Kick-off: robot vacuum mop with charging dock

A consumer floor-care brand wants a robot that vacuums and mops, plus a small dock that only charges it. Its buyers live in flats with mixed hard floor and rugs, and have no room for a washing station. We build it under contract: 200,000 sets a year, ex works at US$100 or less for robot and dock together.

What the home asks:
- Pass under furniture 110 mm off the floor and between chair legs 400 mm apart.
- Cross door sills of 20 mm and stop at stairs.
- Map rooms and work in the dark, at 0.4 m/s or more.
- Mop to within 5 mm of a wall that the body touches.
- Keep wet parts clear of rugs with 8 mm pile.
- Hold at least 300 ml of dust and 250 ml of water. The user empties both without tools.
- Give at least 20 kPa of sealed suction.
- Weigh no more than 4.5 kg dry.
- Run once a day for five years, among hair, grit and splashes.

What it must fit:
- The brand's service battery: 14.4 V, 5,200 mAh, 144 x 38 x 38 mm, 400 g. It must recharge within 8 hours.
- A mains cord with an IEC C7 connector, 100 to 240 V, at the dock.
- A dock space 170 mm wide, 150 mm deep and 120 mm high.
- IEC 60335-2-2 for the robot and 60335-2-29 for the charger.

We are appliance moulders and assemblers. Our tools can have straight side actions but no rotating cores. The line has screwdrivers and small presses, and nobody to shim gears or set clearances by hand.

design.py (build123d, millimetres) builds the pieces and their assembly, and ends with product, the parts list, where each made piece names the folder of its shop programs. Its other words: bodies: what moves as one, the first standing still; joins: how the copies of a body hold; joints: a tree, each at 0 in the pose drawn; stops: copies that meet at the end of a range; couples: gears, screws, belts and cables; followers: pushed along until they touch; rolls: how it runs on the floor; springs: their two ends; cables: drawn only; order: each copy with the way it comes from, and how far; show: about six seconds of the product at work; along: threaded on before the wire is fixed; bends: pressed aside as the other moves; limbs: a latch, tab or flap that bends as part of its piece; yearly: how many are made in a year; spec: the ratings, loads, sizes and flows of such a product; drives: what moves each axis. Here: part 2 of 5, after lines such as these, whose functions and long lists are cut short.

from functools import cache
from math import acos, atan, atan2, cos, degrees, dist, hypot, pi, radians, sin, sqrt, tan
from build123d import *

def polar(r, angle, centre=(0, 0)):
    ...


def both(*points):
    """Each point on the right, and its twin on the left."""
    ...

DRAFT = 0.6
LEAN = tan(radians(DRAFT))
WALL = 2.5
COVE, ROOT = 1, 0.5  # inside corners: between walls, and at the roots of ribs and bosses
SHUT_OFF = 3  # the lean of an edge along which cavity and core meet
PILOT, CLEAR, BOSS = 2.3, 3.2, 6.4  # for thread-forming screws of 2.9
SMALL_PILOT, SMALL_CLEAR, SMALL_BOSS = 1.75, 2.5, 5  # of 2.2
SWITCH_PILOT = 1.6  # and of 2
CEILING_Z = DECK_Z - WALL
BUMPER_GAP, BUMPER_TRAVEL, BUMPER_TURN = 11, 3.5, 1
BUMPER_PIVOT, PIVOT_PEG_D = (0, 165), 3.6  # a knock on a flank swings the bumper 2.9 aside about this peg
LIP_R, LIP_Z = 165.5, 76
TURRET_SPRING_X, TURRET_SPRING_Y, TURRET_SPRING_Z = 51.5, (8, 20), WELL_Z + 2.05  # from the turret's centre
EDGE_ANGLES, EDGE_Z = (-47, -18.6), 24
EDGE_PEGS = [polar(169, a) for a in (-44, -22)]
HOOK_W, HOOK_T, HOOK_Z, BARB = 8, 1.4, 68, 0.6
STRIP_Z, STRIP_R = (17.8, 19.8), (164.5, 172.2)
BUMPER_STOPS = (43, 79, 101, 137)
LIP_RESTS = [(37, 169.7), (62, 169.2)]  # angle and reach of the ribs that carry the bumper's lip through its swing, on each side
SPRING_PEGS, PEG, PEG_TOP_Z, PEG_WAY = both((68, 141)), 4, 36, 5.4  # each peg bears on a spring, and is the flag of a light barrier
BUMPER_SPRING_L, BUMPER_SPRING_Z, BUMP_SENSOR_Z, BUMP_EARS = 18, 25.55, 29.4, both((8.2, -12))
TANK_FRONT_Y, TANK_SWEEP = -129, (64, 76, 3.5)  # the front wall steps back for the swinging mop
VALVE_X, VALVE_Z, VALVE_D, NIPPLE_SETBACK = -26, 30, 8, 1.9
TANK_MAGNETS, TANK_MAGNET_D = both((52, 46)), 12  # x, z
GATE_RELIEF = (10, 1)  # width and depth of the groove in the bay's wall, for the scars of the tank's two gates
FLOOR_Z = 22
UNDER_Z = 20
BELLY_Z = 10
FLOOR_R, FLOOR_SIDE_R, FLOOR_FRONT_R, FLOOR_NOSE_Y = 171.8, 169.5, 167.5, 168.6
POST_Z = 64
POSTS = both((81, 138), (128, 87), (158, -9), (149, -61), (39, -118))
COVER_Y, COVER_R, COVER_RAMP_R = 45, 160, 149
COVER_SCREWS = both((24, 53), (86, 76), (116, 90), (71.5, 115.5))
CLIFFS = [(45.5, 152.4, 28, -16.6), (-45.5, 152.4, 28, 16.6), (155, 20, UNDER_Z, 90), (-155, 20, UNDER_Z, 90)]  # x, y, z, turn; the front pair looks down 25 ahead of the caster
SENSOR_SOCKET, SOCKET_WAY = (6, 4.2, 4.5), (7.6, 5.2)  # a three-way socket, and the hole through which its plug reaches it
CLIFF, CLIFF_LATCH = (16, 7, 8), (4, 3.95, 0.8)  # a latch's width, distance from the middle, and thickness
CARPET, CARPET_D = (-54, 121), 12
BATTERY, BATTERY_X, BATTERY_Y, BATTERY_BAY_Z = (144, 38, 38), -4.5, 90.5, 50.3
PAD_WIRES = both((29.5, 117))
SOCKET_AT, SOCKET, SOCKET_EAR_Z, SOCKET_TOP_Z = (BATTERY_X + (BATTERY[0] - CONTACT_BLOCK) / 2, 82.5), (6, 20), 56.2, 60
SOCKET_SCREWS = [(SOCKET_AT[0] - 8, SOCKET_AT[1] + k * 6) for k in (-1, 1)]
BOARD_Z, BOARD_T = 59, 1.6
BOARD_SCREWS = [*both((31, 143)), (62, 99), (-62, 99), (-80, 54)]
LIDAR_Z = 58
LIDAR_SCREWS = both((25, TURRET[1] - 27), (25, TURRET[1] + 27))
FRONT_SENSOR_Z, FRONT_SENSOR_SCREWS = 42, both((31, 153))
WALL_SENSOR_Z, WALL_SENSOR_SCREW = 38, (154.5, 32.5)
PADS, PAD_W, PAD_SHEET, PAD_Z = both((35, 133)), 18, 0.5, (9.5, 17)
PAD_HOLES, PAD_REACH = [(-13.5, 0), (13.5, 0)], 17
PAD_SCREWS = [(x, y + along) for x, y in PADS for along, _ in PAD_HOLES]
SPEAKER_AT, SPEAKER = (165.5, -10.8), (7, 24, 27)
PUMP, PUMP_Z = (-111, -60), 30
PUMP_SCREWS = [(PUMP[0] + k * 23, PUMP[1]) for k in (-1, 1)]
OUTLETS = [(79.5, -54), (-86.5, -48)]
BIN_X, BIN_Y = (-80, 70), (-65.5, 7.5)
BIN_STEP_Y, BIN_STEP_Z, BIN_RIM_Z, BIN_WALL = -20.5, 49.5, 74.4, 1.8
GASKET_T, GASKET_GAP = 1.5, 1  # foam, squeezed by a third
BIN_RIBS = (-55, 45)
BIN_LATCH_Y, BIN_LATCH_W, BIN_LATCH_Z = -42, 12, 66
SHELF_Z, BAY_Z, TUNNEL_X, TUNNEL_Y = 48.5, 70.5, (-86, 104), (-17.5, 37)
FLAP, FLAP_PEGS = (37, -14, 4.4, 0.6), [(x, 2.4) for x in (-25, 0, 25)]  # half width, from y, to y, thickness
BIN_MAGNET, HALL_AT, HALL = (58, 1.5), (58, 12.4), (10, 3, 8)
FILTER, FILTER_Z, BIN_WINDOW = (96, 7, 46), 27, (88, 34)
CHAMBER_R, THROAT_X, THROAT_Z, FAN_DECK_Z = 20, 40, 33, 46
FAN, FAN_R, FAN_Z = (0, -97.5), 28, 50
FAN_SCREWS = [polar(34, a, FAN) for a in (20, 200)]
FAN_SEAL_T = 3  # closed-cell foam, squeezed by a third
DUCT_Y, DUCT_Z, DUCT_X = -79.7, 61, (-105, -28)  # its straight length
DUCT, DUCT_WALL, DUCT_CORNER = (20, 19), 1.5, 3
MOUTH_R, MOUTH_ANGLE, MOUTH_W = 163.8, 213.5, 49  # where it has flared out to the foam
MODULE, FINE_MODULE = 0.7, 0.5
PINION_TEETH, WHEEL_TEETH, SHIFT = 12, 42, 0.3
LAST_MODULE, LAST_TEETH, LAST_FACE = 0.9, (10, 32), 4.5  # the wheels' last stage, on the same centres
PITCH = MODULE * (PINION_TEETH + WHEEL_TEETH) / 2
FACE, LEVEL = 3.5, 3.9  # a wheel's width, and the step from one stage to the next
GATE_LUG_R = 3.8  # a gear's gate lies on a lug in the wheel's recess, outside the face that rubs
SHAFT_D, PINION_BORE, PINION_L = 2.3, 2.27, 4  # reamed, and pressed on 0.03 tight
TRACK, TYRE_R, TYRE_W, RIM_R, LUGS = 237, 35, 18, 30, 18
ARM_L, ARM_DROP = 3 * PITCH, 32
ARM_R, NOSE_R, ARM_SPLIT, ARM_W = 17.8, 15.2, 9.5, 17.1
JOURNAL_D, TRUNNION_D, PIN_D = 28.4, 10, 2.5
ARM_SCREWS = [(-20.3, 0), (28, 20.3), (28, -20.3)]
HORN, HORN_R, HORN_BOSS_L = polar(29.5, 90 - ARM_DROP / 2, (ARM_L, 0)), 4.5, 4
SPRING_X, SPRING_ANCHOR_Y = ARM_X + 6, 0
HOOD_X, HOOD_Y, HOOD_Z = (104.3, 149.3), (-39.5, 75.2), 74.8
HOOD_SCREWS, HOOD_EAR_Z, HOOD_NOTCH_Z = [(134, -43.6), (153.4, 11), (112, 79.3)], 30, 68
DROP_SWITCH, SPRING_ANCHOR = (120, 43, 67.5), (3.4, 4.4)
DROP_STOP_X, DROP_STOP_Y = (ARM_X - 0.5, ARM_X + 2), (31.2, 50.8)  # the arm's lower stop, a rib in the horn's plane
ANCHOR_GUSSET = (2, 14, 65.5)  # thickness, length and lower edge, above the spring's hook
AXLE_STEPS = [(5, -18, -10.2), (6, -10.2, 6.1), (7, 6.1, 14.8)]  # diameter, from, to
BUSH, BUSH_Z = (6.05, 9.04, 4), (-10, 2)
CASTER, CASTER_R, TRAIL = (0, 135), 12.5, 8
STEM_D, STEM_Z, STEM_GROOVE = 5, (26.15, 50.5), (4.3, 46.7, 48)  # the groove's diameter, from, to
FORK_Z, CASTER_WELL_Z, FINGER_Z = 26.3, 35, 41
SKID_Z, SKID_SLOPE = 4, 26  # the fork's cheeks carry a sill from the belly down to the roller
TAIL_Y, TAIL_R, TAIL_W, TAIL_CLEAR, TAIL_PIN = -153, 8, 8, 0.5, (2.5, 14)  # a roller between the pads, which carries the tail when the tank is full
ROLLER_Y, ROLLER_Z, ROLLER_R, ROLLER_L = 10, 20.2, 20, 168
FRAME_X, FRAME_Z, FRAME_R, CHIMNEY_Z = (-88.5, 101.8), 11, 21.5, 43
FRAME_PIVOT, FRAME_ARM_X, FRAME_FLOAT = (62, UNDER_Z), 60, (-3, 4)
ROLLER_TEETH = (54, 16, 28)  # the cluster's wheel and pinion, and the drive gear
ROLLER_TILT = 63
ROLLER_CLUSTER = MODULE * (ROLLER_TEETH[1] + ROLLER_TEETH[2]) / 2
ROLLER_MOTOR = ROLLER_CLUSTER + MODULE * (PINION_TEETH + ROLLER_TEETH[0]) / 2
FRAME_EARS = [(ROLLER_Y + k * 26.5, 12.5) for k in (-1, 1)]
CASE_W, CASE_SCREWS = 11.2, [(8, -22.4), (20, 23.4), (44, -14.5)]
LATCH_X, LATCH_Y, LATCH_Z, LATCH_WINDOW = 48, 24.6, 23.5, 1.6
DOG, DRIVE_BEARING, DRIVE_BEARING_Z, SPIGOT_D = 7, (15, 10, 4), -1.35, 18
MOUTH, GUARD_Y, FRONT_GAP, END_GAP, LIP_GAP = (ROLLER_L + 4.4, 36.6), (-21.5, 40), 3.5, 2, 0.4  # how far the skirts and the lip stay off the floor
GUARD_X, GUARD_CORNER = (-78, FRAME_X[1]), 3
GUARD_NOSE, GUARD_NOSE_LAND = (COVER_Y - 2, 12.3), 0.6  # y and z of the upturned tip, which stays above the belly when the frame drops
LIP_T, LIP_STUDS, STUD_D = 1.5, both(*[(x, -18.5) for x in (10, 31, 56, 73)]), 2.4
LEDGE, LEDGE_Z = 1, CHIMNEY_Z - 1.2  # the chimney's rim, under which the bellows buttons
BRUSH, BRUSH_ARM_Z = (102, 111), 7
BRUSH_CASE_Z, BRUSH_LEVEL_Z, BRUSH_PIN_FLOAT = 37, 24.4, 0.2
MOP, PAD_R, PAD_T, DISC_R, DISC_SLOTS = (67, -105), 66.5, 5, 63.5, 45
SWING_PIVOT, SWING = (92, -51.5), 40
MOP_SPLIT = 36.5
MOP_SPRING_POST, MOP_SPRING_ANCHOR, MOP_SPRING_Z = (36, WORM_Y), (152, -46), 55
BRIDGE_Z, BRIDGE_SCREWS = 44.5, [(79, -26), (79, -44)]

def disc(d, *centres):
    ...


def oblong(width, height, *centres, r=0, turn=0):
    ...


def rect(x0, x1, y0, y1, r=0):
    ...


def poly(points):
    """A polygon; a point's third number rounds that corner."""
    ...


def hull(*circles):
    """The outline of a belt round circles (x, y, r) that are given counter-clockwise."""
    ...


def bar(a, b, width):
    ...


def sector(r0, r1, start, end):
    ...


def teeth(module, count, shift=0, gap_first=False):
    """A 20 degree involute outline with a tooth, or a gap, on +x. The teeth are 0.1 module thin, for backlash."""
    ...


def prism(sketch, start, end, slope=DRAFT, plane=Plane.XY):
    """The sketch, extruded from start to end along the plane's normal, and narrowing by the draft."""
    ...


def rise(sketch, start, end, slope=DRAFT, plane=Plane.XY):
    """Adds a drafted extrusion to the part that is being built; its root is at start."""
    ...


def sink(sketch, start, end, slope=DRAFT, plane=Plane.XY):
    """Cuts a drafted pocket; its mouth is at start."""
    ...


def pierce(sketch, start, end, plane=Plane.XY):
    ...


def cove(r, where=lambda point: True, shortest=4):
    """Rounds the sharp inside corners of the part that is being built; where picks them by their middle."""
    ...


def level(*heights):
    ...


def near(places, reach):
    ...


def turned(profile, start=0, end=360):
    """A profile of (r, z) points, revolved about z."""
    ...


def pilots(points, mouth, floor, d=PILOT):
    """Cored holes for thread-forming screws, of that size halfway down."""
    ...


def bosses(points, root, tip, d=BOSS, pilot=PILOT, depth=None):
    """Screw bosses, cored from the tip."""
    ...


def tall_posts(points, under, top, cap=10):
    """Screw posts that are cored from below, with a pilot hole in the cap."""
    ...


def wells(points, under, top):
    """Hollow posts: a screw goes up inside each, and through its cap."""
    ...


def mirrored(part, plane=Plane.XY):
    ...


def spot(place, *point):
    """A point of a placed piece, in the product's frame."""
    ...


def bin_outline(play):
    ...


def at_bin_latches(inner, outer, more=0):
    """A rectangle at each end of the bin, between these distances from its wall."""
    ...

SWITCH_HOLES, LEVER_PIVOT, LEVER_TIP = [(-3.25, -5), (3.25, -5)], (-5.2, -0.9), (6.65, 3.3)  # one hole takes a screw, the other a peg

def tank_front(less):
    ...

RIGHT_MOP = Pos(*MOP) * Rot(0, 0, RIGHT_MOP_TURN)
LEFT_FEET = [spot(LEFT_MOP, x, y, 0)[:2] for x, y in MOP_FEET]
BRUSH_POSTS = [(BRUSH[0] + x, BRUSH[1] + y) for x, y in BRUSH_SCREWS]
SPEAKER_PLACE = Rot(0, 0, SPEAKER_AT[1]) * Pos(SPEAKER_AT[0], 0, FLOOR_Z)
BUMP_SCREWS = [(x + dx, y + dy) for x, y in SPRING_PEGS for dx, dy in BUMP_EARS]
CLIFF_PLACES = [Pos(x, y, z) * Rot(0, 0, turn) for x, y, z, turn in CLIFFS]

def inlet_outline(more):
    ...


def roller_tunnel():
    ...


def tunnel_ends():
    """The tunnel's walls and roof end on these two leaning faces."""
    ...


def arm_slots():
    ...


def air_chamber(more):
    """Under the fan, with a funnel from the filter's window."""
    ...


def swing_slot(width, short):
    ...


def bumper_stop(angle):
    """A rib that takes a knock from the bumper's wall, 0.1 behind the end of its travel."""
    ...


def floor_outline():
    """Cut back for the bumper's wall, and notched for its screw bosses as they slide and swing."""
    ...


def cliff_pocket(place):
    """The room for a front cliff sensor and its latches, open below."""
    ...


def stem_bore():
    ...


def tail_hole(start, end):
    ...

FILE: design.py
@cache
def make_chassis():
    battery = oblong(BATTERY[0] + 1.4, BATTERY[1] + 1.2, (BATTERY_X, BATTERY_Y), r=1)
    with BuildPart() as chassis:
        rise(floor_outline(), UNDER_Z, FLOOR_Z, 0)

        # Bays for the bin, the roller, the fan's inlet, the battery and the caster
        rise(bin_outline(3.2), FLOOR_Z, BAY_Z)
        add(prism(rect(-110, 110, TUNNEL_Y[0] - WALL, TUNNEL_Y[1] + WALL), FLOOR_Z, SHELF_Z) & tunnel_ends())
        rise(air_chamber(WALL), FLOOR_Z, FAN_DECK_Z)
        add(prism(bin_outline(GASKET_GAP - 0.04), BAY_Z, FLOOR_Z) - prism(rect(-90, 90, TUNNEL_Y[0] - 2.5, 20), FLOOR_Z, SHELF_Z), mode=Mode.SUBTRACT)
        add(roller_tunnel(), mode=Mode.SUBTRACT)
        sink(air_chamber(-0.3), FAN_DECK_Z, FLOOR_Z)
        rise(oblong(BATTERY[0] + 5.8, BATTERY[1] + 5.6, (BATTERY_X, BATTERY_Y), r=3), FLOOR_Z, BATTERY_BAY_Z + WALL)
        rise(disc(48.8, CASTER), FLOOR_Z, CASTER_WELL_Z + WALL)
        rise(disc(9.5, CASTER), CASTER_WELL_Z, FINGER_Z)
        sink(disc(44.4, CASTER), UNDER_Z, CASTER_WELL_Z)
        cove(COVE, lambda p: not level(FAN_DECK_Z)(p))
        sink(battery, UNDER_Z, BATTERY_BAY_Z)
        rise(Sketch([rect(x - 0.9, x + 0.9, TUNNEL_Y[1] + 1, BATTERY_Y - BATTERY[1] / 2 - 1.6) for x in (-38, -13, 13, 38)]), FLOOR_Z, SHELF_Z - 2.5)
        cove(ROOT, lambda p: TUNNEL_Y[1] < p.Y < BATTERY_Y + BATTERY[1] / 2 + 1)

        # The tank's bay, and the walls behind the bumper
        tank_bay = (tank_front(-2.8) - tank_front(-0.3)) & rect(-110, 110, -139, 0)
        relief = oblong(GATE_RELIEF[0], 4 * GATE_RELIEF[1], (0, TANK_FRONT_Y + 0.3 - GATE_RELIEF[1]), r=GATE_RELIEF[1])
        rise(tank_bay - rect(VALVE_X - 6, VALVE_X + 6, -135, -120) - relief, FLOOR_Z, 56)
        rise(rect(-139.5, -137, DUCT_Y - 7, DUCT_Y + 7), FLOOR_Z, DUCT_Z - DUCT[1] / 2)
        guards = [sector(163.9, 166.9, *ends) for ends in ((36, 50), (56, 63), (117, 124), (130, 144))]
        rise(Sketch(guards), FLOOR_Z, CEILING_Z - 0.3)
        flanks = [sector(FLOOR_SIDE_R - 3, FLOOR_SIDE_R, *ends) for ends in ((-6.3, 2.3), (177.7, 186.3))]  # they end the bumper's swing
        rise(Sketch(flanks + [sector(168.4, 171.4, *ends) for ends in ((188, 201), (225, 233))]), FLOOR_Z, CEILING_Z - 0.3)
        rise(sector(164.2, 166.7, 77.5, 88) + sector(164.2, 166.7, 92, 102.5), FLOOR_Z, 36)
        on_floor = level(FLOOR_Z)
        cove(COVE, lambda p: on_floor(p) and round(hypot(p.X, p.Y), 1) in (163.9, 164.2, FLOOR_SIDE_R - 3, 168.4))
        cove(ROOT, lambda p: on_floor(p) and hypot(p.X, p.Y) < FLOOR_FRONT_R, 5)
        rise(Sketch([bumper_stop(angle) for angle in BUMPER_STOPS]), UNDER_Z, 35)
        rise(Sketch([Rot(0, 0, turn) * rect(164.5, reach, -1.5, 1.5) for angle, reach in LIP_RESTS for turn in (angle, 180 - angle)]), UNDER_Z, LIP_Z - 0.2)

        # Screw posts
        wells(POSTS, UNDER_Z, POST_Z)
        tall_posts([BOARD_SCREWS[k] for k in (0, 1, 4)], UNDER_Z, BOARD_Z)
        bosses(BOARD_SCREWS[2:4], BATTERY_BAY_Z + 1, BOARD_Z, depth=7)
        bosses(SOCKET_SCREWS, BATTERY_BAY_Z + 0.5, SOCKET_EAR_Z, SMALL_BOSS, SMALL_PILOT, 5.1)
        bosses(LIDAR_SCREWS[:2], SHELF_Z, LIDAR_Z, depth=9)
        bosses(LIDAR_SCREWS[2:], BATTERY_BAY_Z + 1, LIDAR_Z, depth=6.6)
        tall_posts(FRONT_SENSOR_SCREWS, UNDER_Z, FRONT_SENSOR_Z)
        tall_posts([WALL_SENSOR_SCREW], UNDER_Z, WALL_SENSOR_Z)
        tall_posts(FAN_SCREWS, UNDER_Z, FAN_DECK_Z)
        tall_posts(BRIDGE_SCREWS, UNDER_Z, BRIDGE_Z)
        bosses(LEFT_FEET, FLOOR_Z, MOP_SPLIT - 2, depth=12)
        bosses(BRUSH_POSTS, FLOOR_Z, BRUSH_CASE_Z - 2, depth=12.5)
        bosses(both(*HOOD_SCREWS), FLOOR_Z, HOOD_EAR_Z, depth=8.5)
        bosses(PUMP_SCREWS, FLOOR_Z, PUMP_Z, depth=8.5)
        bosses(COVER_SCREWS, UNDER_Z, BELLY_Z + 4.4)
        pierce(disc(PILOT, *COVER_SCREWS), UNDER_Z - 1, FLOOR_Z)
        rise(disc(SMALL_BOSS, *PAD_SCREWS), UNDER_Z, PAD_Z[1] + PAD_SHEET, 0)
        pierce(disc(SMALL_PILOT, *PAD_SCREWS), PAD_Z[1], FLOOR_Z)

        # The mop's pivot, spring post and water outlets, and the outsides of the carpet sensor's seat and the springs' channels
        rise(disc(9, SWING_PIVOT), UNDER_Z, 18.4)
        rise(disc(4.3, MOP_SPRING_ANCHOR) + bar(MOP_SPRING_ANCHOR, polar(6, 20, MOP_SPRING_ANCHOR), 1.8), FLOOR_Z, MOP_SPRING_Z - 4.5)
        rise(disc(3.6, MOP_SPRING_ANCHOR), MOP_SPRING_Z - 4.5, MOP_SPRING_Z + 4)
        rise(disc(3, *OUTLETS), FLOOR_Z, 27)
        rise(disc(CARPET_D + 3, CARPET), UNDER_Z, UNDER_Z - 4, 0)
        rise(Sketch([rect(x - 5.4, x + 5.4, y - PEG / 2 - BUMPER_SPRING_L - 2, y, 1) for x, y in SPRING_PEGS]), FLOOR_Z, BUMP_SENSOR_Z)
        bosses(BUMP_SCREWS, FLOOR_Z, BUMP_SENSOR_Z, SMALL_BOSS + 1, SMALL_PILOT)
        roots = level(UNDER_Z, FLOOR_Z, SHELF_Z, BATTERY_BAY_Z + WALL)
        tied = near([*POSTS[:2], FAN_SCREWS[0]], 5.5)  # these posts stand in the cove of a wall
        cove(ROOT, lambda p: roots(p) and hypot(p.X, p.Y) < FLOOR_FRONT_R and not tied(p), 5)

        # The tail roller's cheeks, behind a keel that rides up a sill
        ramp = poly([(-124, UNDER_Z), (TAIL_Y + 6.5, 3.5), (TAIL_Y - 3, 3.5), (TAIL_Y - 7, 9), (TAIL_Y - 7.2, UNDER_Z)])
        fork = (rect(-TAIL_PIN[1] / 2, TAIL_PIN[1] / 2, TAIL_Y - 8, -137) - rect(-TAIL_W / 2 - 0.2, TAIL_W / 2 + 0.2, TAIL_Y - 9, TAIL_Y + TAIL_R + 1.5)) + rect(-1.1, 1.1, -138, -123)
        add((prism(fork, UNDER_Z, 3) & prism(ramp, -10, 10, 0, Plane.YZ)) - tail_hole(-10, 10))
        sink(rect(-4.2, 4.2, TAIL_Y + TAIL_R + 3.5, -139), 3, UNDER_Z)
        cove(ROOT, level(UNDER_Z), 1)

        # In the bays: ribs that press the bin on its gasket, the ways for the air, and the caster's fingers
        add(prism(Sketch([rect(x - 1, x + 1, BIN_Y[1], BIN_Y[1] + 2) for x in BIN_RIBS]), SHELF_Z, BAY_Z))
        rise(Sketch([rect(x - 1, x + 1, BIN_STEP_Y - 0.25, TUNNEL_Y[0] - 1) for x in BIN_RIBS]), FLOOR_Z, SHELF_Z - 2)
        sink(at_bin_latches(-1, 5, 1.5), BAY_Z, BIN_LATCH_Z - 4.5)
        pierce(rect(-THROAT_X, THROAT_X, BIN_Y[0] - 5, BIN_Y[0] + 2), BAY_Z, FAN_DECK_Z)
        sink(oblong(3.6, 7, *both(*[(x + 2.5, BIN_Y[0] - 1.5) for x in range(0, THROAT_X, 5)])), FAN_DECK_Z, THROAT_Z)  # the bars keep fingers from the fan
        pierce(rect(-HOOD_X[0], -44, BIN_Y[1] + 3.3, 43.5), UNDER_Z, SHELF_Z + COVE)  # for the roller's motor
        pierce(inlet_outline(3.6), SHELF_Z - 2, SHELF_Z)
        finger = [(STEM_GROOVE[0] / 2 + 0.03, FINGER_Z), (3.85, FINGER_Z), (3.75, 48.6), (2.7, 48.6), (2.55, 48), (STEM_GROOVE[0] / 2 + 0.03, 47.5)]
        add([Pos(*CASTER) * turned(finger, middle - 45, middle + 45) for middle in (0, 180)])  # they click into the stem's groove, and let go at a firm pull
        add(stem_bore(), mode=Mode.SUBTRACT)
        pierce(oblong(SOCKET[0] + 0.3, SOCKET[1] + 0.3, SOCKET_AT), BATTERY_BAY_Z, BATTERY_BAY_Z + WALL)

        # Seats for the tank's magnets and nipple
        pierce(Sketch([hull((x, z, TANK_MAGNET_D / 2 + 0.05), (x, z + 14, TANK_MAGNET_D / 2 + 0.25)) for x, z in TANK_MAGNETS]), -TANK_FRONT_Y, -TANK_FRONT_Y - 4, Plane.XZ)
        seat = TANK_FRONT_Y + 0.3 + NIPPLE_SETBACK
        rise(rect(VALVE_X - 7.5, VALVE_X + 7.5, seat + 0.02, seat + 2.28), FLOOR_Z, VALVE_Z + 3, 0)
        pierce(hull((VALVE_X, VALVE_Z, 2.53), (VALVE_X, VALVE_Z + 10, 2.65)), -seat + 1, -seat - 3, Plane.XZ)

        # Wheel wells, with the lower halves of the arms' bearings, and the roller frame's pivots
        for side in (1, -1):
            x0, x1 = side * HOOD_X[0], side * HOOD_X[1]
            pierce(rect(x0 + side * WALL, x1 - side * WALL, HOOD_Y[0] + WALL, HOOD_Y[1] - WALL, 1), UNDER_Z, FLOOR_Z)
            rise(rect(x0, x0 + side * WALL, ARM_L - 14, ARM_L + 14) + rect(x1, x1 - side * WALL, ARM_L - 4.9, ARM_L + 4.9), FLOOR_Z, 27.5)
            rise(rect(x1 - side * 0.06, x1 - side * (WALL - 0.06), ARM_L - 4.8, ARM_L + 4.8), 27.5, 32)
            rise(rect(side * 100, x0 + side * WALL, ARM_L - 12, ARM_L + 12), UNDER_Z, 18.5)
            pierce(disc(JOURNAL_D + 0.3, (ARM_L, TYRE_R)), side * 101.5, side * 108, Plane.YZ)
            pierce(disc(TRUNNION_D + 0.3, (ARM_L, TYRE_R)), side * 146, side * 151, Plane.YZ)
            rise(rect(side * (FRAME_ARM_X + 2.3), side * (FRAME_ARM_X + 10), FRAME_PIVOT[0] - 4, FRAME_PIVOT[0] + 4), FLOOR_Z, 24.2)
            pierce(disc(4.7, FRAME_PIVOT), side * FRAME_ARM_X, side * (FRAME_ARM_X + 8.4), Plane.YZ)
        sink(Sketch(arm_slots()), UNDER_Z, 25, SHUT_OFF)

        # Mop drives: the left one's seat, the right one's slot and pivot, and the drip holes; the side brush's seat
        pierce(swing_slot(22.2, 0.6) + disc(21.3, (-MOP[0], MOP[1])) + disc(12.3, BRUSH), UNDER_Z, FLOOR_Z)
        sink(disc(12.3 + 2 * ROOT, BRUSH), FLOOR_Z, FLOOR_Z - 2 * ROOT, 45)  # leads the case in, and clears its cove
        pierce(disc(3.97, SWING_PIVOT), FLOOR_Z, 19.5)
        pierce(disc(1.3, *OUTLETS), UNDER_Z, 27)
        rise(disc(2.4, *EDGE_PEGS), FLOOR_Z, EDGE_Z)

        # The bumper's pivot slot, and a closed channel for each spring: its lips keep the spring loaded without the bumper
        pierce(bar((0, BUMPER_PIVOT[1] - 0.15), (0, BUMPER_PIVOT[1] - BUMPER_TRAVEL + 0.15), PIVOT_PEG_D + 0.3), UNDER_Z, FLOOR_Z + COVE)
        for x, y in SPRING_PEGS:
            front, back = y - PEG / 2, y - PEG / 2 - BUMPER_SPRING_L
            pierce(rect(x - PEG_WAY / 2, x + PEG_WAY / 2, front - BUMPER_TRAVEL - 0.2, y + PEG / 2 + 1.5), UNDER_Z, FLOOR_Z)
            channel = rect(x - 3.6, x + 3.6, back, front) + rect(x - PEG_WAY / 2 - 0.05, x + PEG_WAY / 2 + 0.05, back + 1, y + 1)
            sink(channel, FLOOR_Z, BUMP_SENSOR_Z, -DRAFT)

        # Seats for the sensors, each with a way to its socket, and for the speaker
        for place in CLIFF_PLACES[:2]:
            add(place * prism(oblong(CLIFF[0] + 4, 14.4, r=1.5), FLOOR_Z - CLIFFS[0][2], FLOOR_Z - UNDER_Z))
            add(cliff_pocket(place), mode=Mode.SUBTRACT)
        openings = oblong(*SOCKET_WAY) + oblong(CLIFF_LATCH[0] + 0.3, 1.6, *[(0, k * (CLIFF_LATCH[1] + 0.75)) for k in (-1, 1)])
        add([place * prism(openings, 0, FLOOR_Z - UNDER_Z, 0) for place in CLIFF_PLACES], mode=Mode.SUBTRACT)
        pierce(disc(CARPET_D - 0.04, CARPET), UNDER_Z, UNDER_Z - 4)
        rise(oblong(HALL[0] + 3, HALL[1] + 3, HALL_AT) - rect(0, 80, 0, BIN_Y[1] + 2.5), SHELF_Z, SHELF_Z + 3, 0)
        pierce(oblong(HALL[0] + 0.2, HALL[1] + 0.2, HALL_AT), SHELF_Z, SHELF_Z + 3)
        add(SPEAKER_PLACE * prism(oblong(SPEAKER[0] + 3, SPEAKER[1] + 3, r=1.5) - oblong(SPEAKER[0] + 0.2, SPEAKER[1] + 0.2), 0, 4))
        pierce(disc(6, *PAD_WIRES) + oblong(*SOCKET_WAY, CARPET), UNDER_Z - ROOT, FLOOR_Z)
    return chassis.part


def cover_holes(more):
    windows = [oblong(CLIFF[0] - 1 + 2 * more, CLIFF[1] + 2 * more, (x, y), turn=turn) for x, y, _, turn in CLIFFS[:2]]
    return disc(44.5 + 2 * more, CASTER) + disc(13 + 2 * more, BRUSH) + windows


@cache
def make_bottom_cover():
    rim, floor = STRIP_Z[0] - 0.4, BELLY_Z + 2
    plan = lambda less: poly([(103 - less, COVER_Y + less, 3), (103 - less, 77 + less, 3), (170, 77 + less), (170, 170), (-170, 170), (-170, 77 + less), (less - 103, 77 + less, 3), (less - 103, COVER_Y + less, 3)])
    with BuildPart() as cover:
        add(turned([(0, BELLY_Z), (COVER_RAMP_R, BELLY_Z), (COVER_R, rim - 1), (COVER_R, rim), (0, rim)]))
        add(prism(plan(0), rim, BELLY_Z), mode=Mode.INTERSECT)
        room = turned([(0, floor), (COVER_RAMP_R - 0.5, floor), (COVER_R - 2.2, rim), (0, rim)]) & prism(plan(2), rim, floor)
        add(room - prism(cover_holes(1.8), floor, rim), mode=Mode.SUBTRACT)
        cove(COVE)
        rise(disc(9.4, *COVER_SCREWS), floor, BELLY_Z + 4.4)
        rise(Sketch([rect(-50, 50, y, y + 1.6) for y in (BATTERY_Y - 21.2, BATTERY_Y + 19.6)]) - rect(-12, 12, BATTERY_Y, CASTER[1]), floor, rim)
        for side in (1, -1):
            rise(rect(side * (FRAME_ARM_X + 3), side * (FRAME_ARM_X + 6.6), FRAME_PIVOT[0] - 4.5, FRAME_PIVOT[0] + 4.5), floor, UNDER_Z)
        cove(ROOT)
        sink(cover_holes(0), BELLY_Z, rim)
        pierce(disc(6.2, *COVER_SCREWS), BELLY_Z, BELLY_Z + 2.4)
        pierce(disc(CLEAR, *COVER_SCREWS) + disc(CARPET_D - 2, CARPET) + oblong(PAD_W + 0.5, PAD_W + 0.5, *PADS), BELLY_Z, rim)
        pierce(oblong(PAD_W + 0.5, 2 * PAD_REACH + 0.5, *PADS), rim, PAD_Z[1] - 0.2)
        for side in (1, -1):
            pierce(disc(4.7, FRAME_PIVOT), side * FRAME_ARM_X, side * (FRAME_ARM_X + 8), Plane.YZ)
        stop = UNDER_Z - 2.5 - (FRAME_PIVOT[0] - COVER_Y) * tan(radians(FRAME_FLOAT[1]))
        pierce(Sketch(arm_slots()), rim, stop)
    return cover.part


def strip_section(path, thickness, radius):
    """The section of a bent strip, whose left side follows the path."""
    turns = [(atan2(c[1] - b[1], c[0] - b[0]) - atan2(b[1] - a[1], b[0] - a[0])) for a, b, c in zip(path, path[1:], path[2:])]
    heads = [atan2(b[1] - a[1], b[0] - a[0]) for a, b in zip(path, path[1:])]
    left, right = [path[0]], [polar(thickness, degrees(heads[0]) - 90, path[0])]
    for point, turn, head in zip(path[1:], turns, heads):
        left.append((*point, radius + thickness * (turn < 0)))
        right.append((*polar(thickness / cos(turn / 2), degrees(head + turn / 2) - 90, point), radius + thickness * (turn > 0)))
    return poly(left + [path[-1], polar(thickness, degrees(heads[-1]) - 90, path[-1])] + right[::-1])


PAD_PATH = [(side * x, z + PAD_SHEET) for side in (-1, 1) for x, z in [(PAD_W / 2 - PAD_SHEET, PAD_Z[0]), (PAD_W / 2 - PAD_SHEET, PAD_Z[1]), (PAD_REACH, PAD_Z[1])][::side]]


@cache
def make_charge_pad():
    with BuildPart() as pad:
        rise(strip_section(PAD_PATH, PAD_SHEET, PAD_SHEET), -PAD_W / 2, PAD_W / 2, 0, Plane.XZ)
        pierce(disc(SMALL_CLEAR, *PAD_HOLES), PAD_Z[1], PAD_Z[1] + 1)
    return pad.part


# Dust bin and air path

BIN_WINDOW_Z, BIN_LID_Z = FILTER_Z + FILTER[2] / 2, BIN_RIM_Z + GASKET_GAP
BIN_REAR = Plane((0, BIN_Y[0] + LEAN * (BIN_RIM_Z - BIN_WINDOW_Z), BIN_WINDOW_Z), x_dir=(1, 0, 0), z_dir=(0, -1, -LEAN))
FILTER_Y = BIN_REAR.origin.Y + BIN_WALL + GASKET_GAP + FILTER[1] / 2
FLAP_Z = BIN_STEP_Z + BIN_WALL


def bin_body(less):
    return prism(bin_outline(-less), BIN_RIM_Z, FLOOR_Z + less) - prism(rect(-100, 100, BIN_STEP_Y - 0.3 - less, 30), FLOOR_Z, BIN_STEP_Z + less)


@cache
def make_bin():
    half, back = FILTER[0] / 2, FILTER_Y + FILTER[1] / 2 + LEAN * FILTER[2] / 2 - 0.1
    rail = poly([(half + 0.7, BIN_Y[0] + 1.2), (half + 2.8, BIN_Y[0] + 1.2), (half + 2.8, back + 2.6), (half - 3, back + 2.6), (half - 3, back + 0.1), (half + 0.25, back + 0.1)])
    with BuildPart() as tub:
        add(bin_body(0) - bin_body(BIN_WALL))
        cove(COVE)
        fillet(tub.edges().group_by(Axis.Z)[0], COVE + BIN_WALL)
        rise(at_bin_latches(-1, 0.9), BIN_RIM_Z, BIN_LATCH_Z)
        rise(rail + rail.mirror(Plane.YZ), FLOOR_Z + 1, 60)
        cove(ROOT, lambda p: p.Z < 60, 1)
        rise(oblong(2, FILTER[1] + 1, *both((30, FILTER_Y - 1))), FLOOR_Z + 1, FILTER_Z)
        rise(disc(2, *FLAP_PEGS), FLAP_Z, FLAP_Z + 2, 0)
        rise(disc(9, BIN_MAGNET), BIN_STEP_Z + 1, BIN_STEP_Z + 4.5)
        pierce(disc(6.06, BIN_MAGNET), BIN_STEP_Z, BIN_STEP_Z + 3)
        pierce(inlet_outline(0), FLAP_Z, BIN_STEP_Z)
        pierce(oblong(*BIN_WINDOW, (0, BIN_WINDOW_Z), r=3), -BIN_Y[0] + 1, -BIN_Y[0] - 2.4, Plane.XZ)
    return tub.part


@cache
def make_bin_flap():
    """Lies on the inlet and keeps the dirt in; about 100 Pa of suction lifts it."""
    half, back, front, thickness = FLAP
    with BuildPart() as flap:
        rise(rect(-half, half, back, front, 1.5) - disc(2, *FLAP_PEGS), 0, thickness, 0)
    return flap.part


@cache
def make_bin_lid():
    pockets = [((BIN_X[0] + BIN_X[1]) / 2, y) for y in (-44, -22)]
    top, catch, filter_top = BIN_LID_Z + 1.9, BIN_LATCH_Z - 0.02, FILTER_Z + FILTER[2]
    face = FILTER_Y + FILTER[1] / 2 - LEAN * FILTER[2] / 2
    latch = [(1, BIN_LID_Z), (1, catch), (0.25, catch), (0.25, catch - 0.5), (1.3, catch - 3), (2.15, catch - 3), (2.3, BIN_LID_Z)]
    lug = poly([(face + 0.03, BIN_LID_Z), (face + 0.07, filter_top - 2), (face + 1, filter_top - 4.5), (face + 2, filter_top - 4.5), (face + 3.5, BIN_LID_Z)])
    with BuildPart() as lid:
        rise(bin_outline(0) + at_bin_latches(-1, 2.3), BIN_LID_Z, top)
        rise(oblong(37, 15, *pockets, r=4), BIN_LID_Z, BIN_LID_Z - 8, 3)
        sink(oblong(34, 12, *pockets, r=2.6), top, BIN_LID_Z - 6.3, 3)
        cove(COVE, level(BIN_LID_Z, BIN_LID_Z - 6.3))
        rise(bin_outline(-BIN_WALL - 0.2) - bin_outline(-3.4), BIN_LID_Z, filter_top + 0.1)
        cove(ROOT, level(BIN_LID_Z))
        for x, side in zip(BIN_X, (-1, 1)):
            rise(poly([(x + side * out, z) for out, z in latch]), -BIN_LATCH_Y - BIN_LATCH_W / 2, -BIN_LATCH_Y + BIN_LATCH_W / 2, 0, Plane.XZ)
            rise(lug, side * 44.5, side * 43, 0, Plane.YZ)  # presses the filter on its gasket
    return lid.part


@cache
def make_lid_gasket():
    with BuildPart() as gasket:
        rise(bin_outline(0.3) - bin_outline(-BIN_WALL - 0.2), 0, GASKET_T, 0)
    return gasket.part


GASKET = (BIN_WINDOW[0] + 8, BIN_WINDOW[1] + 8)


@cache
def make_bin_gasket():
    with BuildPart() as gasket:
        rise(oblong(*GASKET, r=6) - oblong(*BIN_WINDOW, r=3), 0, GASKET_T, 0)
    return gasket.part


@cache
def make_fan_deck():
    face, half = BIN_Y[0] - GASKET_GAP + 0.04 + LEAN * (BAY_Z - FAN_DECK_Z), THROAT_X - 0.1
    with BuildPart() as deck:
        ears = [bar(FAN, screw, 8) for screw in FAN_SCREWS]
        plate = (air_chamber(WALL) & rect(-50, 50, -140, BIN_Y[0] - 3.4)) + ears + rect(-half, half, -72, face)
        rise(plate, FAN_DECK_Z, FAN_DECK_Z + 2, 0)
        rise(poly([(face, FAN_DECK_Z), (face - LEAN * (BAY_Z - FAN_DECK_Z), BAY_Z), (face - 2, BAY_Z), (face - 2.3, FAN_DECK_Z)]), -half, half, 0, Plane.YZ)
        cove(COVE, lambda p: p.Y < face - 1, half)
        pierce(disc(26, FAN) + disc(CLEAR, *FAN_SCREWS), FAN_DECK_Z, FAN_DECK_Z + 2)
    return deck.part


@cache
def make_fan_seal():
    with BuildPart() as seal:
        rise(disc(38) - disc(28), 0, FAN_SEAL_T, 0)
    return seal.part


def duct_bore(more):
    return oblong(DUCT[0] - 2 * (DUCT_WALL - more), DUCT[1] - 2 * (DUCT_WALL - more), r=DUCT_CORNER - DUCT_WALL + more)


DUCT_MOUTH = Plane((*polar(MOUTH_R, MOUTH_ANGLE), DUCT_Z), x_dir=(*polar(1, MOUTH_ANGLE - 90), 0), z_dir=(*polar(-1, MOUTH_ANGLE), 0))

def duct_body(less):
    section = lambda width: oblong(width - 2 * less, DUCT[1] - 2 * less, r=DUCT_CORNER - less)
    necks = [Plane.YZ.offset(x) * Pos(DUCT_Y, DUCT_Z) * section(DUCT[0]) for x in DUCT_X[::-1]]
    with BuildPart() as body:
        loft([sketch.face() for sketch in (*necks, DUCT_MOUTH * section(MOUTH_W))], ruled=True)
    return body.part


@cache
def make_outlet_duct():
    """It flares to nearly three times its bore, so that the air meets foam and vent slowly."""
    with BuildPart() as duct:
        add(duct_body(0) - duct_body(DUCT_WALL))
    return duct.part


FOAM = (MOUTH_W + 4, DUCT[1] + 4, 6)  # the shell's wall backs it


@cache
def make_exhaust_foam():
    with BuildPart() as foam:
        rise(oblong(*FOAM[:2], r=2), 0, FOAM[2], 0)
    return foam.part


# Gears and springs


def pinion(module):
    with BuildPart() as gear:
        rise(teeth(module, PINION_TEETH, SHIFT), 0, PINION_L, 0)
        pierce(disc(PINION_BORE), 0, PINION_L)
    return gear.part


def lighten(module, count, hub_r):
    """Recesses the lower face of a wheel between hub and rim."""
    sink(disc(module * (count - 8)) - disc(2 * hub_r), 0, 1.3, 5)


def cluster(module, bore, wheel_teeth=WHEEL_TEETH, pinion_teeth=PINION_TEETH, length=FACE + LEVEL + 0.2, pinion_module=None):
    with BuildPart() as gear:
        rise(teeth(module, wheel_teeth, -SHIFT, True), 0, FACE, 0)
        rise(teeth(pinion_module or module, pinion_teeth, SHIFT), FACE, length, 0)
        lighten(module, wheel_teeth, bore / 2 + 1.8)
        rise(bar((0, 0), (GATE_LUG_R, 0), 2.2), 1.3, 0, 5)
        pierce(disc(bore + 0.15), 0, length)
    return gear.part


@cache
def make_pinion():
    return pinion(MODULE)


@cache
def make_fine_pinion():
    return pinion(FINE_MODULE)


@cache
def make_wheel_cluster():
    return cluster(MODULE, PIN_D)


@cache
def make_last_cluster():
    return cluster(MODULE, PIN_D, WHEEL_TEETH, LAST_TEETH[0], LEVEL + LAST_FACE, LAST_MODULE)


@cache
def make_brush_cluster():
    return cluster(FINE_MODULE, 2)


@cache
def make_roller_cluster():
    return cluster(MODULE, PIN_D, *ROLLER_TEETH[:2], 8.4)


def coil(outer, wire, length):
    with BuildPart() as spring:
        rise(disc(outer) - disc(outer - 2 * wire), 0, length, 0)
    return spring.part


SPRING_Y = (SPRING_ANCHOR_Y + SPRING_ANCHOR[1] / 2 - 0.1, HORN[0] - 2.2)
WHEEL_SPRING = (7, 0.9, SPRING_Y[1] - SPRING_Y[0])  # outside diameter, wire, fitted length
MOP_SPRING_FROM = spot(RIGHT_MOP, *MOP_SPRING_POST, 0)[:2]
MOP_SPRING = (6, 0.5, dist(MOP_SPRING_FROM, MOP_SPRING_ANCHOR) - 3.5)
BUMPER_SPRING = (7, 0.5, BUMPER_SPRING_L)
TURRET_SPRING = (4, 0.3, TURRET_SPRING_Y[1] - TURRET_SPRING_Y[0])


def make_wheel_spring():
    return coil(*WHEEL_SPRING)


def make_mop_spring():
    return coil(*MOP_SPRING)


def make_turret_spring():
    return coil(*TURRET_SPRING)


def make_bumper_spring():
    return coil(*BUMPER_SPRING)


# Drive wheels. An arm is drawn with the axle on z, the motor toward +x, and z = 0 on its inner face.

CLUSTER_PINS = [(2 * PITCH, 0), (PITCH, 0)]
FIRST_LEVEL = 2.4


def arm_outline(less):
    return bar((0, 0), (2 * PITCH, 0), 2 * (ARM_R - less)) + hull((2 * PITCH, 0, ARM_R - less), (ARM_L, 0, NOSE_R - less * 1.4))


@cache
def make_right_arm():
    with BuildPart() as arm:
        rise(arm_outline(0), 0, ARM_SPLIT)
        rise(hull((ARM_L, 0, 8), (*HORN, HORN_R)), 0, 2.4, 0)
        rise(disc(4.4, HORN), 2, 13)
        rise(disc(SMALL_BOSS + 1.2, *ARM_SCREWS), 0, ARM_SPLIT)
        sink(arm_outline(1.9), ARM_SPLIT, 2)
        rise(disc(13), 0, -10)
        rise(disc(12.6), 2, 6)
        cove(COVE, level(0, 2))
        rise(disc(6, CLUSTER_PINS[1]), 2, FIRST_LEVEL + LEVEL - 0.1)
        cove(ROOT)
        rise(disc(6, CLUSTER_PINS[0]), 2, FIRST_LEVEL - 0.1)
        rise(disc(2 * NOSE_R, (ARM_L, 0)), 0, -21.1)  # the motor's cup is the inner journal
        rise(disc(JOURNAL_D, (ARM_L, 0)), -21.1, -26)
        sink(disc(25.3, (ARM_L, 0)), -26, 0)
        cove(ROOT, lambda p: p.Z < 0.1 and dist((p.X, p.Y), (ARM_L, 0)) < NOSE_R - 0.5)
        foot = [(NOSE_R - 1, 0.5), (NOSE_R + 2, 0.5), (NOSE_R + 2, 0), (NOSE_R - 0.05, 0, COVE), (NOSE_R - 0.2, -2), (NOSE_R - 1, -2)]
        add(Pos(ARM_L, 0) * turned(foot, 115, 245))  # the cup's cove, where the face is wider than the cup
        rise(disc(2 * HORN_R, HORN) - disc(2 * HORN_R - 4, HORN), 0, -HORN_BOSS_L)  # presses the drop switch's lever
        sink(disc(1.8, HORN), 0, 6)
        pilots(ARM_SCREWS, ARM_SPLIT, 1.5, SMALL_PILOT)
        pierce(disc(6.4, (ARM_L, 0)) + disc(3.3, (ARM_L, 8.5), (ARM_L, -8.5)), 0, 2)
        for z in BUSH_Z:
            pierce(disc(BUSH[1] - 0.09), z, z + BUSH[2])
        sink(disc(7.6), BUSH_Z[0] + BUSH[2], BUSH_Z[1])
        pierce(disc(PIN_D - 0.03, *CLUSTER_PINS), 0.8, 7)
    return arm.part


@cache
def make_right_arm_cover():
    with BuildPart() as cover:
        rise(arm_outline(0.1), ARM_SPLIT, ARM_W)
        rise(disc(SMALL_BOSS + 1, *ARM_SCREWS), ARM_SPLIT, ARM_SPLIT + 2, 0)
        sink(arm_outline(1.9), ARM_SPLIT, ARM_W - 2)
        cove(COVE, level(ARM_W - 2))
        pierce(disc(SMALL_CLEAR, *ARM_SCREWS), ARM_SPLIT, ARM_SPLIT + 2)
        rise(disc(5.5, *CLUSTER_PINS) + disc(14, (ARM_L, 0)), ARM_W, ARM_W + 0.7, 10)
        rise(disc(TRUNNION_D, (ARM_L, 0)), ARM_W, ARM_W + 3.7, 0)
        sink(disc(TRUNNION_D - 4, (ARM_L, 0)), ARM_W - 2, ARM_W + 2)
        for k, pin in enumerate(CLUSTER_PINS):
            rise(disc(5.5, pin), ARM_W - 2, FIRST_LEVEL + (k + 1) * LEVEL + (FACE + 0.4, LAST_FACE + 0.2)[k])
            pierce(disc(PIN_D + 0.05, pin), ARM_SPLIT, ARM_W - 0.25)
    return cover.part


def make_left_arm():
    return mirrored(make_right_arm())


def make_left_arm_cover():
    return mirrored(make_right_arm_cover())


@cache
def make_axle_gear():
    with BuildPart() as gear:
        rise(teeth(LAST_MODULE, LAST_TEETH[1], -SHIFT, True), 0, LAST_FACE, 0)
        sink(disc(21.5) - disc(11.5), 0, 2.2, 5)
        pierce(disc(AXLE_STEPS[2][0] - 0.08), 0, LAST_FACE)
    return gear.part


def axle_profile():
    (a, z0, z1), (b, _, z2), (c, _, z3) = AXLE_STEPS
    return [(0, z0), (a / 2 - 0.4, z0), (a / 2, z0 + 0.6), (a / 2, z1), (b / 2, z1 + 0.6), (b / 2, z2), (c / 2, z2), (c / 2, z3 - 0.4), (c / 2 - 0.4, z3), (0, z3)]


@cache
def make_axle():
    return turned(axle_profile())


@cache
def make_axle_bush():
    with BuildPart() as bush:
        rise(disc(BUSH[1]) - disc(BUSH[0]), 0, BUSH[2], 0)
    return bush.part


def hub_envelope():
    return turned([(0, -TYRE_W / 2), (RIM_R - 0.15, -TYRE_W / 2), (RIM_R, 0), (RIM_R - 0.15, TYRE_W / 2), (0, TYRE_W / 2)])


@cache
def make_hub():
    back = -TYRE_W / 2
    with BuildPart() as hub:
        add(hub_envelope())
        sink(disc(2 * RIM_R - 4), -back, back + 2)
        rise(disc(9.6), back + 2, -0.2)
        rise(disc(17.4) - disc(14.2), back + 2, 5)  # overlaps the arm's boss, to keep out hair
        cove(COVE)
        rise(Sketch([Rot(0, 0, 60 * k) * rect(8, RIM_R - 1, -0.8, 0.8) for k in range(6)]), back + 2, 2)
        cove(ROOT)
        sink(disc(AXLE_STEPS[0][0] + 0.3), -0.2, back + 6.5, 1.5)
        pierce(disc(AXLE_STEPS[0][0] - 0.08), back + 1, back + 6.5)
    return hub.part


@cache
def make_tyre():
    step = 360 / LUGS
    with BuildPart() as tyre:
        add(turned([(0, -TYRE_W / 2), (TYRE_R - 1.2, -TYRE_W / 2), (TYRE_R - 0.1, 1.2 - TYRE_W / 2), (TYRE_R, 0), (TYRE_R - 0.1, TYRE_W / 2 - 1.2), (TYRE_R - 1.2, TYRE_W / 2), (0, TYRE_W / 2)]))
        for side in (1, -1):
            gaps = [Rot(0, 0, step * (k + 0.25)) * rect(TYRE_R - 2.6, TYRE_R + 2, -2.2, 2.2) for k in range(LUGS)]
            sink(Sketch(gaps), side * TYRE_W / 2, 0, 1)  # the two sides meet, so that a sill's edge can enter
        add(hub_envelope(), mode=Mode.SUBTRACT)
    return tyre.part


DROP_SCREW, DROP_PEG = [(DROP_SWITCH[0] + x, DROP_SWITCH[1] + y) for x, y in SWITCH_HOLES]


def hood_notch():
    """For the drop switch's lead."""
    return prism(rect(100, 114, 23, 29), HOOD_Z, HOOD_NOTCH_Z)


def hood_ears():
    """Each ear, as far as the wall that it grows from."""
    inside = lambda v, ends: min(max(v, ends[0] + 4), ends[1] - 4)
    return [bar((x, y), (inside(x, HOOD_X), inside(y, HOOD_Y)), 7) - rect(HOOD_X[0] + 1.5, HOOD_X[1] - 1.5, HOOD_Y[0] + 1.5, HOOD_Y[1] - 1.5) for x, y in HOOD_SCREWS]


def hood_bearings(reach=3):
    """Two notches, whose round ends are the upper halves of the arm's bearings."""
    return [prism(hull((ARM_L, 0, d / 2 + 0.4), (ARM_L, TYRE_R, d / 2)), x - reach, x + reach, 0, Plane.YZ) for d, x in zip((JOURNAL_D + 0.3, TRUNNION_D + 0.3), HOOD_X)]


def hood_room():
    return prism(rect(HOOD_X[0] + WALL, HOOD_X[1] - WALL, HOOD_Y[0] + WALL, HOOD_Y[1] - WALL, 1.8), FLOOR_Z, HOOD_Z - WALL)


@cache
def make_right_hood():
    ceiling = HOOD_Z - WALL
    horn_stop, stop_z = 2 * ARM_L - HORN[0] - HORN_R + 0.09, TYRE_R + HORN[1] - 1.5
    thickness, length, edge = ANCHOR_GUSSET
    gusset = poly([(SPRING_ANCHOR_Y, ceiling), (SPRING_ANCHOR_Y, edge), (SPRING_ANCHOR_Y - 3, edge), (SPRING_ANCHOR_Y - length, ceiling)])
    back, front = DROP_STOP_Y
    rib = poly([(back, ceiling), (back, ceiling - 2), (horn_stop - 4, stop_z), (horn_stop - 0.1, stop_z), (horn_stop, ceiling - 3, HORN_R), (front, ceiling - 3), (front, ceiling)])
    with BuildPart() as hood:
        rise(rect(*HOOD_X, *HOOD_Y, 3), FLOOR_Z, HOOD_Z)
        add(hood_room(), mode=Mode.SUBTRACT)
        cove(COVE)
        rise(Sketch(hood_ears()), HOOD_EAR_Z, HOOD_EAR_Z + 2, 0)
        pierce(disc(CLEAR, *HOOD_SCREWS), HOOD_EAR_Z, HOOD_EAR_Z + 2)
        add(hood_bearings(), mode=Mode.SUBTRACT)
        pierce(rect(110, 143, 7, 30, 3) + rect(112, 143, 52, 69, 3), ceiling, HOOD_Z)
        add(hood_notch(), mode=Mode.SUBTRACT)
        rise(oblong(*SPRING_ANCHOR, (SPRING_X, SPRING_ANCHOR_Y), r=1), ceiling, TYRE_R + ARM_R - 0.06)  # spring anchor and upper stop
        add(prism(rect(SPRING_X - thickness / 2, SPRING_X + thickness / 2, SPRING_ANCHOR_Y - length, SPRING_ANCHOR_Y), ceiling, edge) & prism(gusset, *HOOD_X, 0, Plane.YZ))
        add(prism(rect(*DROP_STOP_X, *DROP_STOP_Y), ceiling, stop_z) & prism(rib, *HOOD_X, 0, Plane.YZ))  # lower stop: the strip of roof that carries it twists, and softens the blow
        cove(COVE, lambda p: level(ceiling)(p) and DROP_STOP_X[0] - 1 < p.X < SPRING_X + 3, 1)
        rise(disc(4.6, DROP_SCREW, DROP_PEG), ceiling, DROP_SWITCH[2] + 2.9)
        rise(disc(2, DROP_PEG), DROP_SWITCH[2] + 2.9, DROP_SWITCH[2] - 1)
        pierce(disc(SWITCH_PILOT, DROP_SCREW), DROP_SWITCH[2], CEILING_Z)
    return hood.part


def make_left_hood():
    return mirrored(make_right_hood(), Plane.YZ)


# Caster


@cache
def make_caster_fork():
    """It swivels on the stem, whose head keeps it on."""
    plate = FORK_Z + 2
    below_skid = poly([(-21, 0), (25, 0), (25, SKID_Z + 25 * tan(radians(SKID_SLOPE))), (0, SKID_Z), (-10, SKID_Z), (-21, 15)])
    with BuildPart() as fork:
        rise(disc(41.1), plate, FORK_Z)
        rise(sector(18.5, 20.4, -15, 195), FORK_Z, BELLY_Z)
        rise(Sketch([rect(side * 7.3, side * 10.2, -14, 17.4) for side in (1, -1)]), FORK_Z, SKID_Z - 1)
        rise(disc(10), plate, CASTER_WELL_Z)
        cove(COVE, lambda p: hypot(p.X, p.Y) < 19)
        pierce(below_skid, -22, 22, Plane.YZ)
        sink(disc(STEM_D + 0.3), CASTER_WELL_Z, FORK_Z)
        pierce(disc(2.95, (-TRAIL, CASTER_R)), -11, 11, Plane.YZ)
    return fork.part


@cache
def make_tail_roller():
    bore, side = TAIL_PIN[0] / 2 + 0.1, TAIL_W / 2
    half = [(bore + 0.05, side), (3, side), (3.1, 1), (6, 1), (6.1, side - 0.2), (TAIL_R - 1, side - 0.2), (TAIL_R - 0.2, side / 2)]
    return turned([(bore, 0), *half, (TAIL_R, 0)] + [(r, -z) for r, z in half[::-1]])


@cache
def make_caster_roller():
    half = [(1.68, 7.2), (3.4, 7.2), (3.5, 1), (9.9, 1), (10, 6.8), (11, 6.8), (CASTER_R - 0.3, 3.5)]
    return turned([(1.6, 0), *half, (CASTER_R, 0)] + [(r, -z) for r, z in half[::-1]])


def stem_profile():
    r = STEM_D / 2
    return [(0, STEM_Z[0] - 1.2), (3.7, STEM_Z[0] - 1.2), (4, STEM_Z[0] - 0.9), (4, STEM_Z[0]), (r, STEM_Z[0]), (r, STEM_Z[1] - 1.2), (r - 0.6, STEM_Z[1]), (0, STEM_Z[1])]


@cache
def make_caster_stem():
    with BuildPart() as stem:
        add(turned(stem_profile()))
        pierce(disc(STEM_D + 1) - disc(STEM_GROOVE[0]), *STEM_GROOVE[1:])
    return stem.part


# Main roller

CASE = Plane((FRAME_X[0], ROLLER_Y, ROLLER_Z), x_dir=(0, *polar(1, ROLLER_TILT)), z_dir=(-1, 0, 0))
CASE_EARS = [tuple(CASE.to_local_coords(Vector(FRAME_X[0], y, z)))[:2] for y, z in FRAME_EARS]


def arch(r):
    return hull((ROLLER_Y, 0, r + 0.25), (ROLLER_Y, ROLLER_Z, r))


def roller_room():
    chamber = prism(arch(FRAME_R), *FRAME_X, 0, Plane.YZ) & prism(rect(FRAME_X[0] + 1.9, FRAME_X[1] - 1.9, -30, 50), FRAME_Z, 50)
    return chamber + prism(inlet_outline(1.9), FRAME_Z, LEDGE_Z) + prism(inlet_outline(LEDGE), LEDGE_Z, CHIMNEY_Z, 0)


def spigot_notch():
    return prism(arch(SPIGOT_D / 2 + 0.1), FRAME_X[0], FRAME_X[0] + 3, 0, Plane.YZ)


@cache
def make_roller_frame():
    with BuildPart() as frame:
        rise(arch(FRAME_R + 2), *FRAME_X, 0, Plane.YZ)
        add(prism(rect(FRAME_X[0] - 5, FRAME_X[1], -30, 50), FRAME_Z, 50), mode=Mode.INTERSECT)
        rise(inlet_outline(3.6), FRAME_Z, CHIMNEY_Z)
        rise(oblong(11, 2 * LATCH_Y, *both((LATCH_X, ROLLER_Y))), FRAME_Z, LATCH_Z)
        rise(disc(BOSS, *FRAME_EARS) + rect(FRAME_EARS[0][0], FRAME_EARS[1][0], FRAME_Z, 14), FRAME_X[0], FRAME_X[0] + 9.5, 0, Plane.YZ)
        for side in (1, -1):
            rise(bar((ROLLER_Y + 15, FRAME_PIVOT[1]), FRAME_PIVOT, 5), side * (FRAME_ARM_X - 2), side * (FRAME_ARM_X + 2), 0, Plane.YZ)
            rise(disc(4.4, FRAME_PIVOT), side * FRAME_ARM_X, side * (FRAME_ARM_X + 8), 0, Plane.YZ)
        add(roller_room(), mode=Mode.SUBTRACT)
        cove(ROOT, lambda p: FRAME_X[0] + 1 < p.X < FRAME_X[0] + 3 or FRAME_X[1] - 3 < p.X < FRAME_X[1] - 1)
        add(spigot_notch(), mode=Mode.SUBTRACT)
        pierce(disc(PILOT, *FRAME_EARS), FRAME_X[0], FRAME_X[0] + 8.3, Plane.YZ)
    return frame.part


BARB_RAMP = [(LATCH_Y - 0.08, LATCH_Z - 0.03), (LATCH_Y - 0.08 - BARB, LATCH_Z + 0.65)]  # the guard pulls off with about 25 N


def latch_taper():
    """A latch narrows toward its barb."""
    return prism(rect(-4, 4, LATCH_Y - 4, LATCH_Y + 4), FRAME_Z, LATCH_Z + 3, SHUT_OFF)


def latch_places():
    return [Pos(x, ROLLER_Y) * Rot(0, 0, turn) for x in (LATCH_X, -LATCH_X) for turn in (0, 180)]


GUARD_RAMP = [(GUARD_Y[1], FRAME_Z - 2), GUARD_NOSE]  # a sill slides off the belly onto it, and lifts the frame


def guard_taper():
    """The guard's nose narrows toward its tip."""
    return prism(rect(GUARD_X[0] + GUARD_CORNER, GUARD_X[1] - GUARD_CORNER, ROLLER_Y, FRAME_PIVOT[0]), FRAME_Z - 2, UNDER_Z, SHUT_OFF)


@cache
def make_roller_guard():
    under, face = FRAME_Z - 2, LATCH_Y + 0.05
    latch = poly([(face, FRAME_Z), (face + 1.5, FRAME_Z), (face + 1.2, LATCH_Z + 3), (face + 0.3, LATCH_Z + 3), (BARB_RAMP[1][0], BARB_RAMP[1][1] + 0.3), *BARB_RAMP[::-1]])
    tip, top = GUARD_NOSE[0], GUARD_NOSE[1] + GUARD_NOSE_LAND
    nose = poly([*GUARD_RAMP, (tip, top), (tip - 2, top), (GUARD_Y[1] - 0.7, FRAME_Z)])
    with BuildPart() as guard:
        rise(rect(*GUARD_X, *GUARD_Y, GUARD_CORNER) + rect(FRAME_X[0] + 0.3, 0, ROLLER_Y - 23, ROLLER_Y + 23), under, FRAME_Z, 0)
        add(prism(nose, *GUARD_X, 0, Plane.YZ) & guard_taper())
        pierce(oblong(*MOUTH, (0, ROLLER_Y), r=1.5) + disc(STUD_D, *LIP_STUDS), under, FRAME_Z)
        end, back, front = MOUTH[0] / 2 + 0.1, ROLLER_Y - MOUTH[1] / 2, ROLLER_Y + MOUTH[1] / 2 + 0.1
        skirts = (rect(-end - 1.8, end + 1.8, back - 2, front + 1.8) - rect(-end, end, back - 3, front)) + oblong(1.4, 10, *[(x, GUARD_Y[1] - 5.5) for x in range(-72, 73, 16)])
        runner = poly([(back - 2, under), (back, END_GAP), (front - 4, END_GAP), (front - 1, FRONT_GAP), (front + 1.8, FRONT_GAP), (GUARD_Y[1] - 0.6, under)])
        add(prism(skirts, under, END_GAP - 1) & prism(runner, -100, 100, 0, Plane.YZ))  # the skirts close the mouth, and their ribs lift it over a sill
        cove(ROOT, lambda p: level(under)(p) and abs(p.Y - front - 1.8) < 0.01 and abs(p.X) < 72)
        pierce(Sketch([place * rect(-4, 4, face - LATCH_WINDOW, face) for place in latch_places()]), under, FRAME_Z)
        hook = prism(latch, -4, 4, 0, Plane.YZ) & latch_taper()
        add([place * hook for place in latch_places()])
        rise(rect(92.7, 94.9, ROLLER_Y - 8, ROLLER_Y + 8), FRAME_Z, ROLLER_Z + 3)  # keeps the roller on its dog
        rise(oblong(1.5, 2.6, *[(x, ROLLER_Y + k * 19.9) for x in (FRAME_X[0] + 2.85, FRAME_X[1] - 2.85) for k in (-1, 1)]), FRAME_Z, FRAME_Z + 3)  # they locate it between the frame's ends
    return guard.part


@cache
def make_guard_lip():
    """A blade on a foot that lies under the guard; its barbed studs are pulled through the guard's rail."""
    under, edge, half, r = FRAME_Z - 2, ROLLER_Y - MOUTH[1] / 2 - 0.2, MOUTH[0] / 2 - 0.1, STUD_D / 2 + 0.03
    stud = turned([(0, under), (r, under), (r, FRAME_Z), (r + 0.45, FRAME_Z + 0.05), (r - 0.5, FRAME_Z + 2), (0, FRAME_Z + 2)])
    with BuildPart() as lip:
        rise(rect(-half, half, GUARD_Y[0] + 1, edge), under - LIP_T, under, 0)
        rise(rect(-half, half, edge - LIP_T, edge), under - LIP_T, LIP_GAP, 2)
        add([Pos(*at) * stud for at in LIP_STUDS])
    return lip.part


FOLD_H, FOLD_DEPTH, FOLD_WALL = (SHELF_Z - CHIMNEY_Z) / 4, 2.4, 1.1


def bellows_body(more):
    """Two folds between the chimney and the shelf, which open out to 11 high as the frame drops."""
    with BuildPart() as body:
        loft([(Plane.XY.offset(CHIMNEY_Z + k * FOLD_H) * inlet_outline(more + k % 2 * FOLD_DEPTH)).face() for k in range(5)], ruled=True)
    return body.part


@cache
def make_bellows():
    with BuildPart() as bellows:
        add(bellows_body(FOLD_WALL) - bellows_body(0))
        cuff = prism(inlet_outline(LEDGE), CHIMNEY_Z, LEDGE_Z, 0) + prism(inlet_outline(LEDGE + 0.5), LEDGE_Z, LEDGE_Z - 1.8, 26)
        add(cuff - prism(inlet_outline(0), CHIMNEY_Z, LEDGE_Z - 2, 0))  # its barb buttons under the chimney's rim
        rise(inlet_outline(5.8) - inlet_outline(0), SHELF_Z, SHELF_Z + 0.7, 0)
        rise(inlet_outline(5.4) - inlet_outline(4), SHELF_Z + 0.7, BIN_STEP_Z + 0.25, 25)  # the bead that the bin stands on
    return bellows.part


def case_outline(less):
    return hull((0, 0, 12.7 - less), (ROLLER_CLUSTER, 0, 21.7 - less)) + hull((ROLLER_CLUSTER, 0, 21.7 - less), (ROLLER_MOTOR, 0, 13.2 - less))


@cache
def make_gear_case():
    with BuildPart() as case:
        rise(case_outline(0) + disc(SMALL_BOSS + 0.6, *CASE_SCREWS), 0, CASE_W)
        rise(Sketch([bar((4, 0), CASE_EARS[0], 6.4)]) + bar((4, 0), CASE_EARS[1], 6.4), 0, 2, 0)
        sink(case_outline(1.7), CASE_W, 2)
        cove(COVE, lambda p: level(2)(p) and case_outline(1).is_inside((p.X, p.Y)))
        rise(disc(SPIGOT_D), 0, DRIVE_BEARING_Z - 0.85)
        rise(disc(6, (ROLLER_CLUSTER, 0)), 2, 2.3, 0)
        pierce(disc(DRIVE_BEARING[0] - 0.04), DRIVE_BEARING_Z, 2)
        pierce(disc(13) + disc(10.2, (ROLLER_MOTOR, 0)) + disc(2.8, (ROLLER_MOTOR, 8), (ROLLER_MOTOR, -8)) + disc(CLEAR, *CASE_EARS), -3, 2.3)
        pierce(disc(PIN_D - 0.03, (ROLLER_CLUSTER, 0)), 0.7, 3)
        pilots(CASE_SCREWS, CASE_W, 1.5, SMALL_PILOT)
    return case.part


@cache
def make_gear_cover():
    with BuildPart() as cover:
        rise(case_outline(0.1) + disc(SMALL_BOSS + 0.4, *CASE_SCREWS), CASE_W, CASE_W + 1.8, 0)
        rise(disc(5.5, (ROLLER_CLUSTER, 0)), CASE_W + 1.8, CASE_W + 2.6, 10)
        pierce(disc(2 * GATE_LUG_R + 2.4, (ROLLER_CLUSTER, 0)), CASE_W, CASE_W + 0.4)  # room for the scar of the cluster's gate
        rise(disc(5.5, (ROLLER_CLUSTER, 0)), CASE_W + 0.4, CASE_W - 0.25, 0)
        pierce(disc(PIN_D + 0.05, (ROLLER_CLUSTER, 0)), CASE_W - 1, CASE_W + 1.6)
        pierce(disc(SMALL_CLEAR, *CASE_SCREWS), CASE_W, CASE_W + 2)
    return cover.part


DRIVE_TEETH_Z = 3
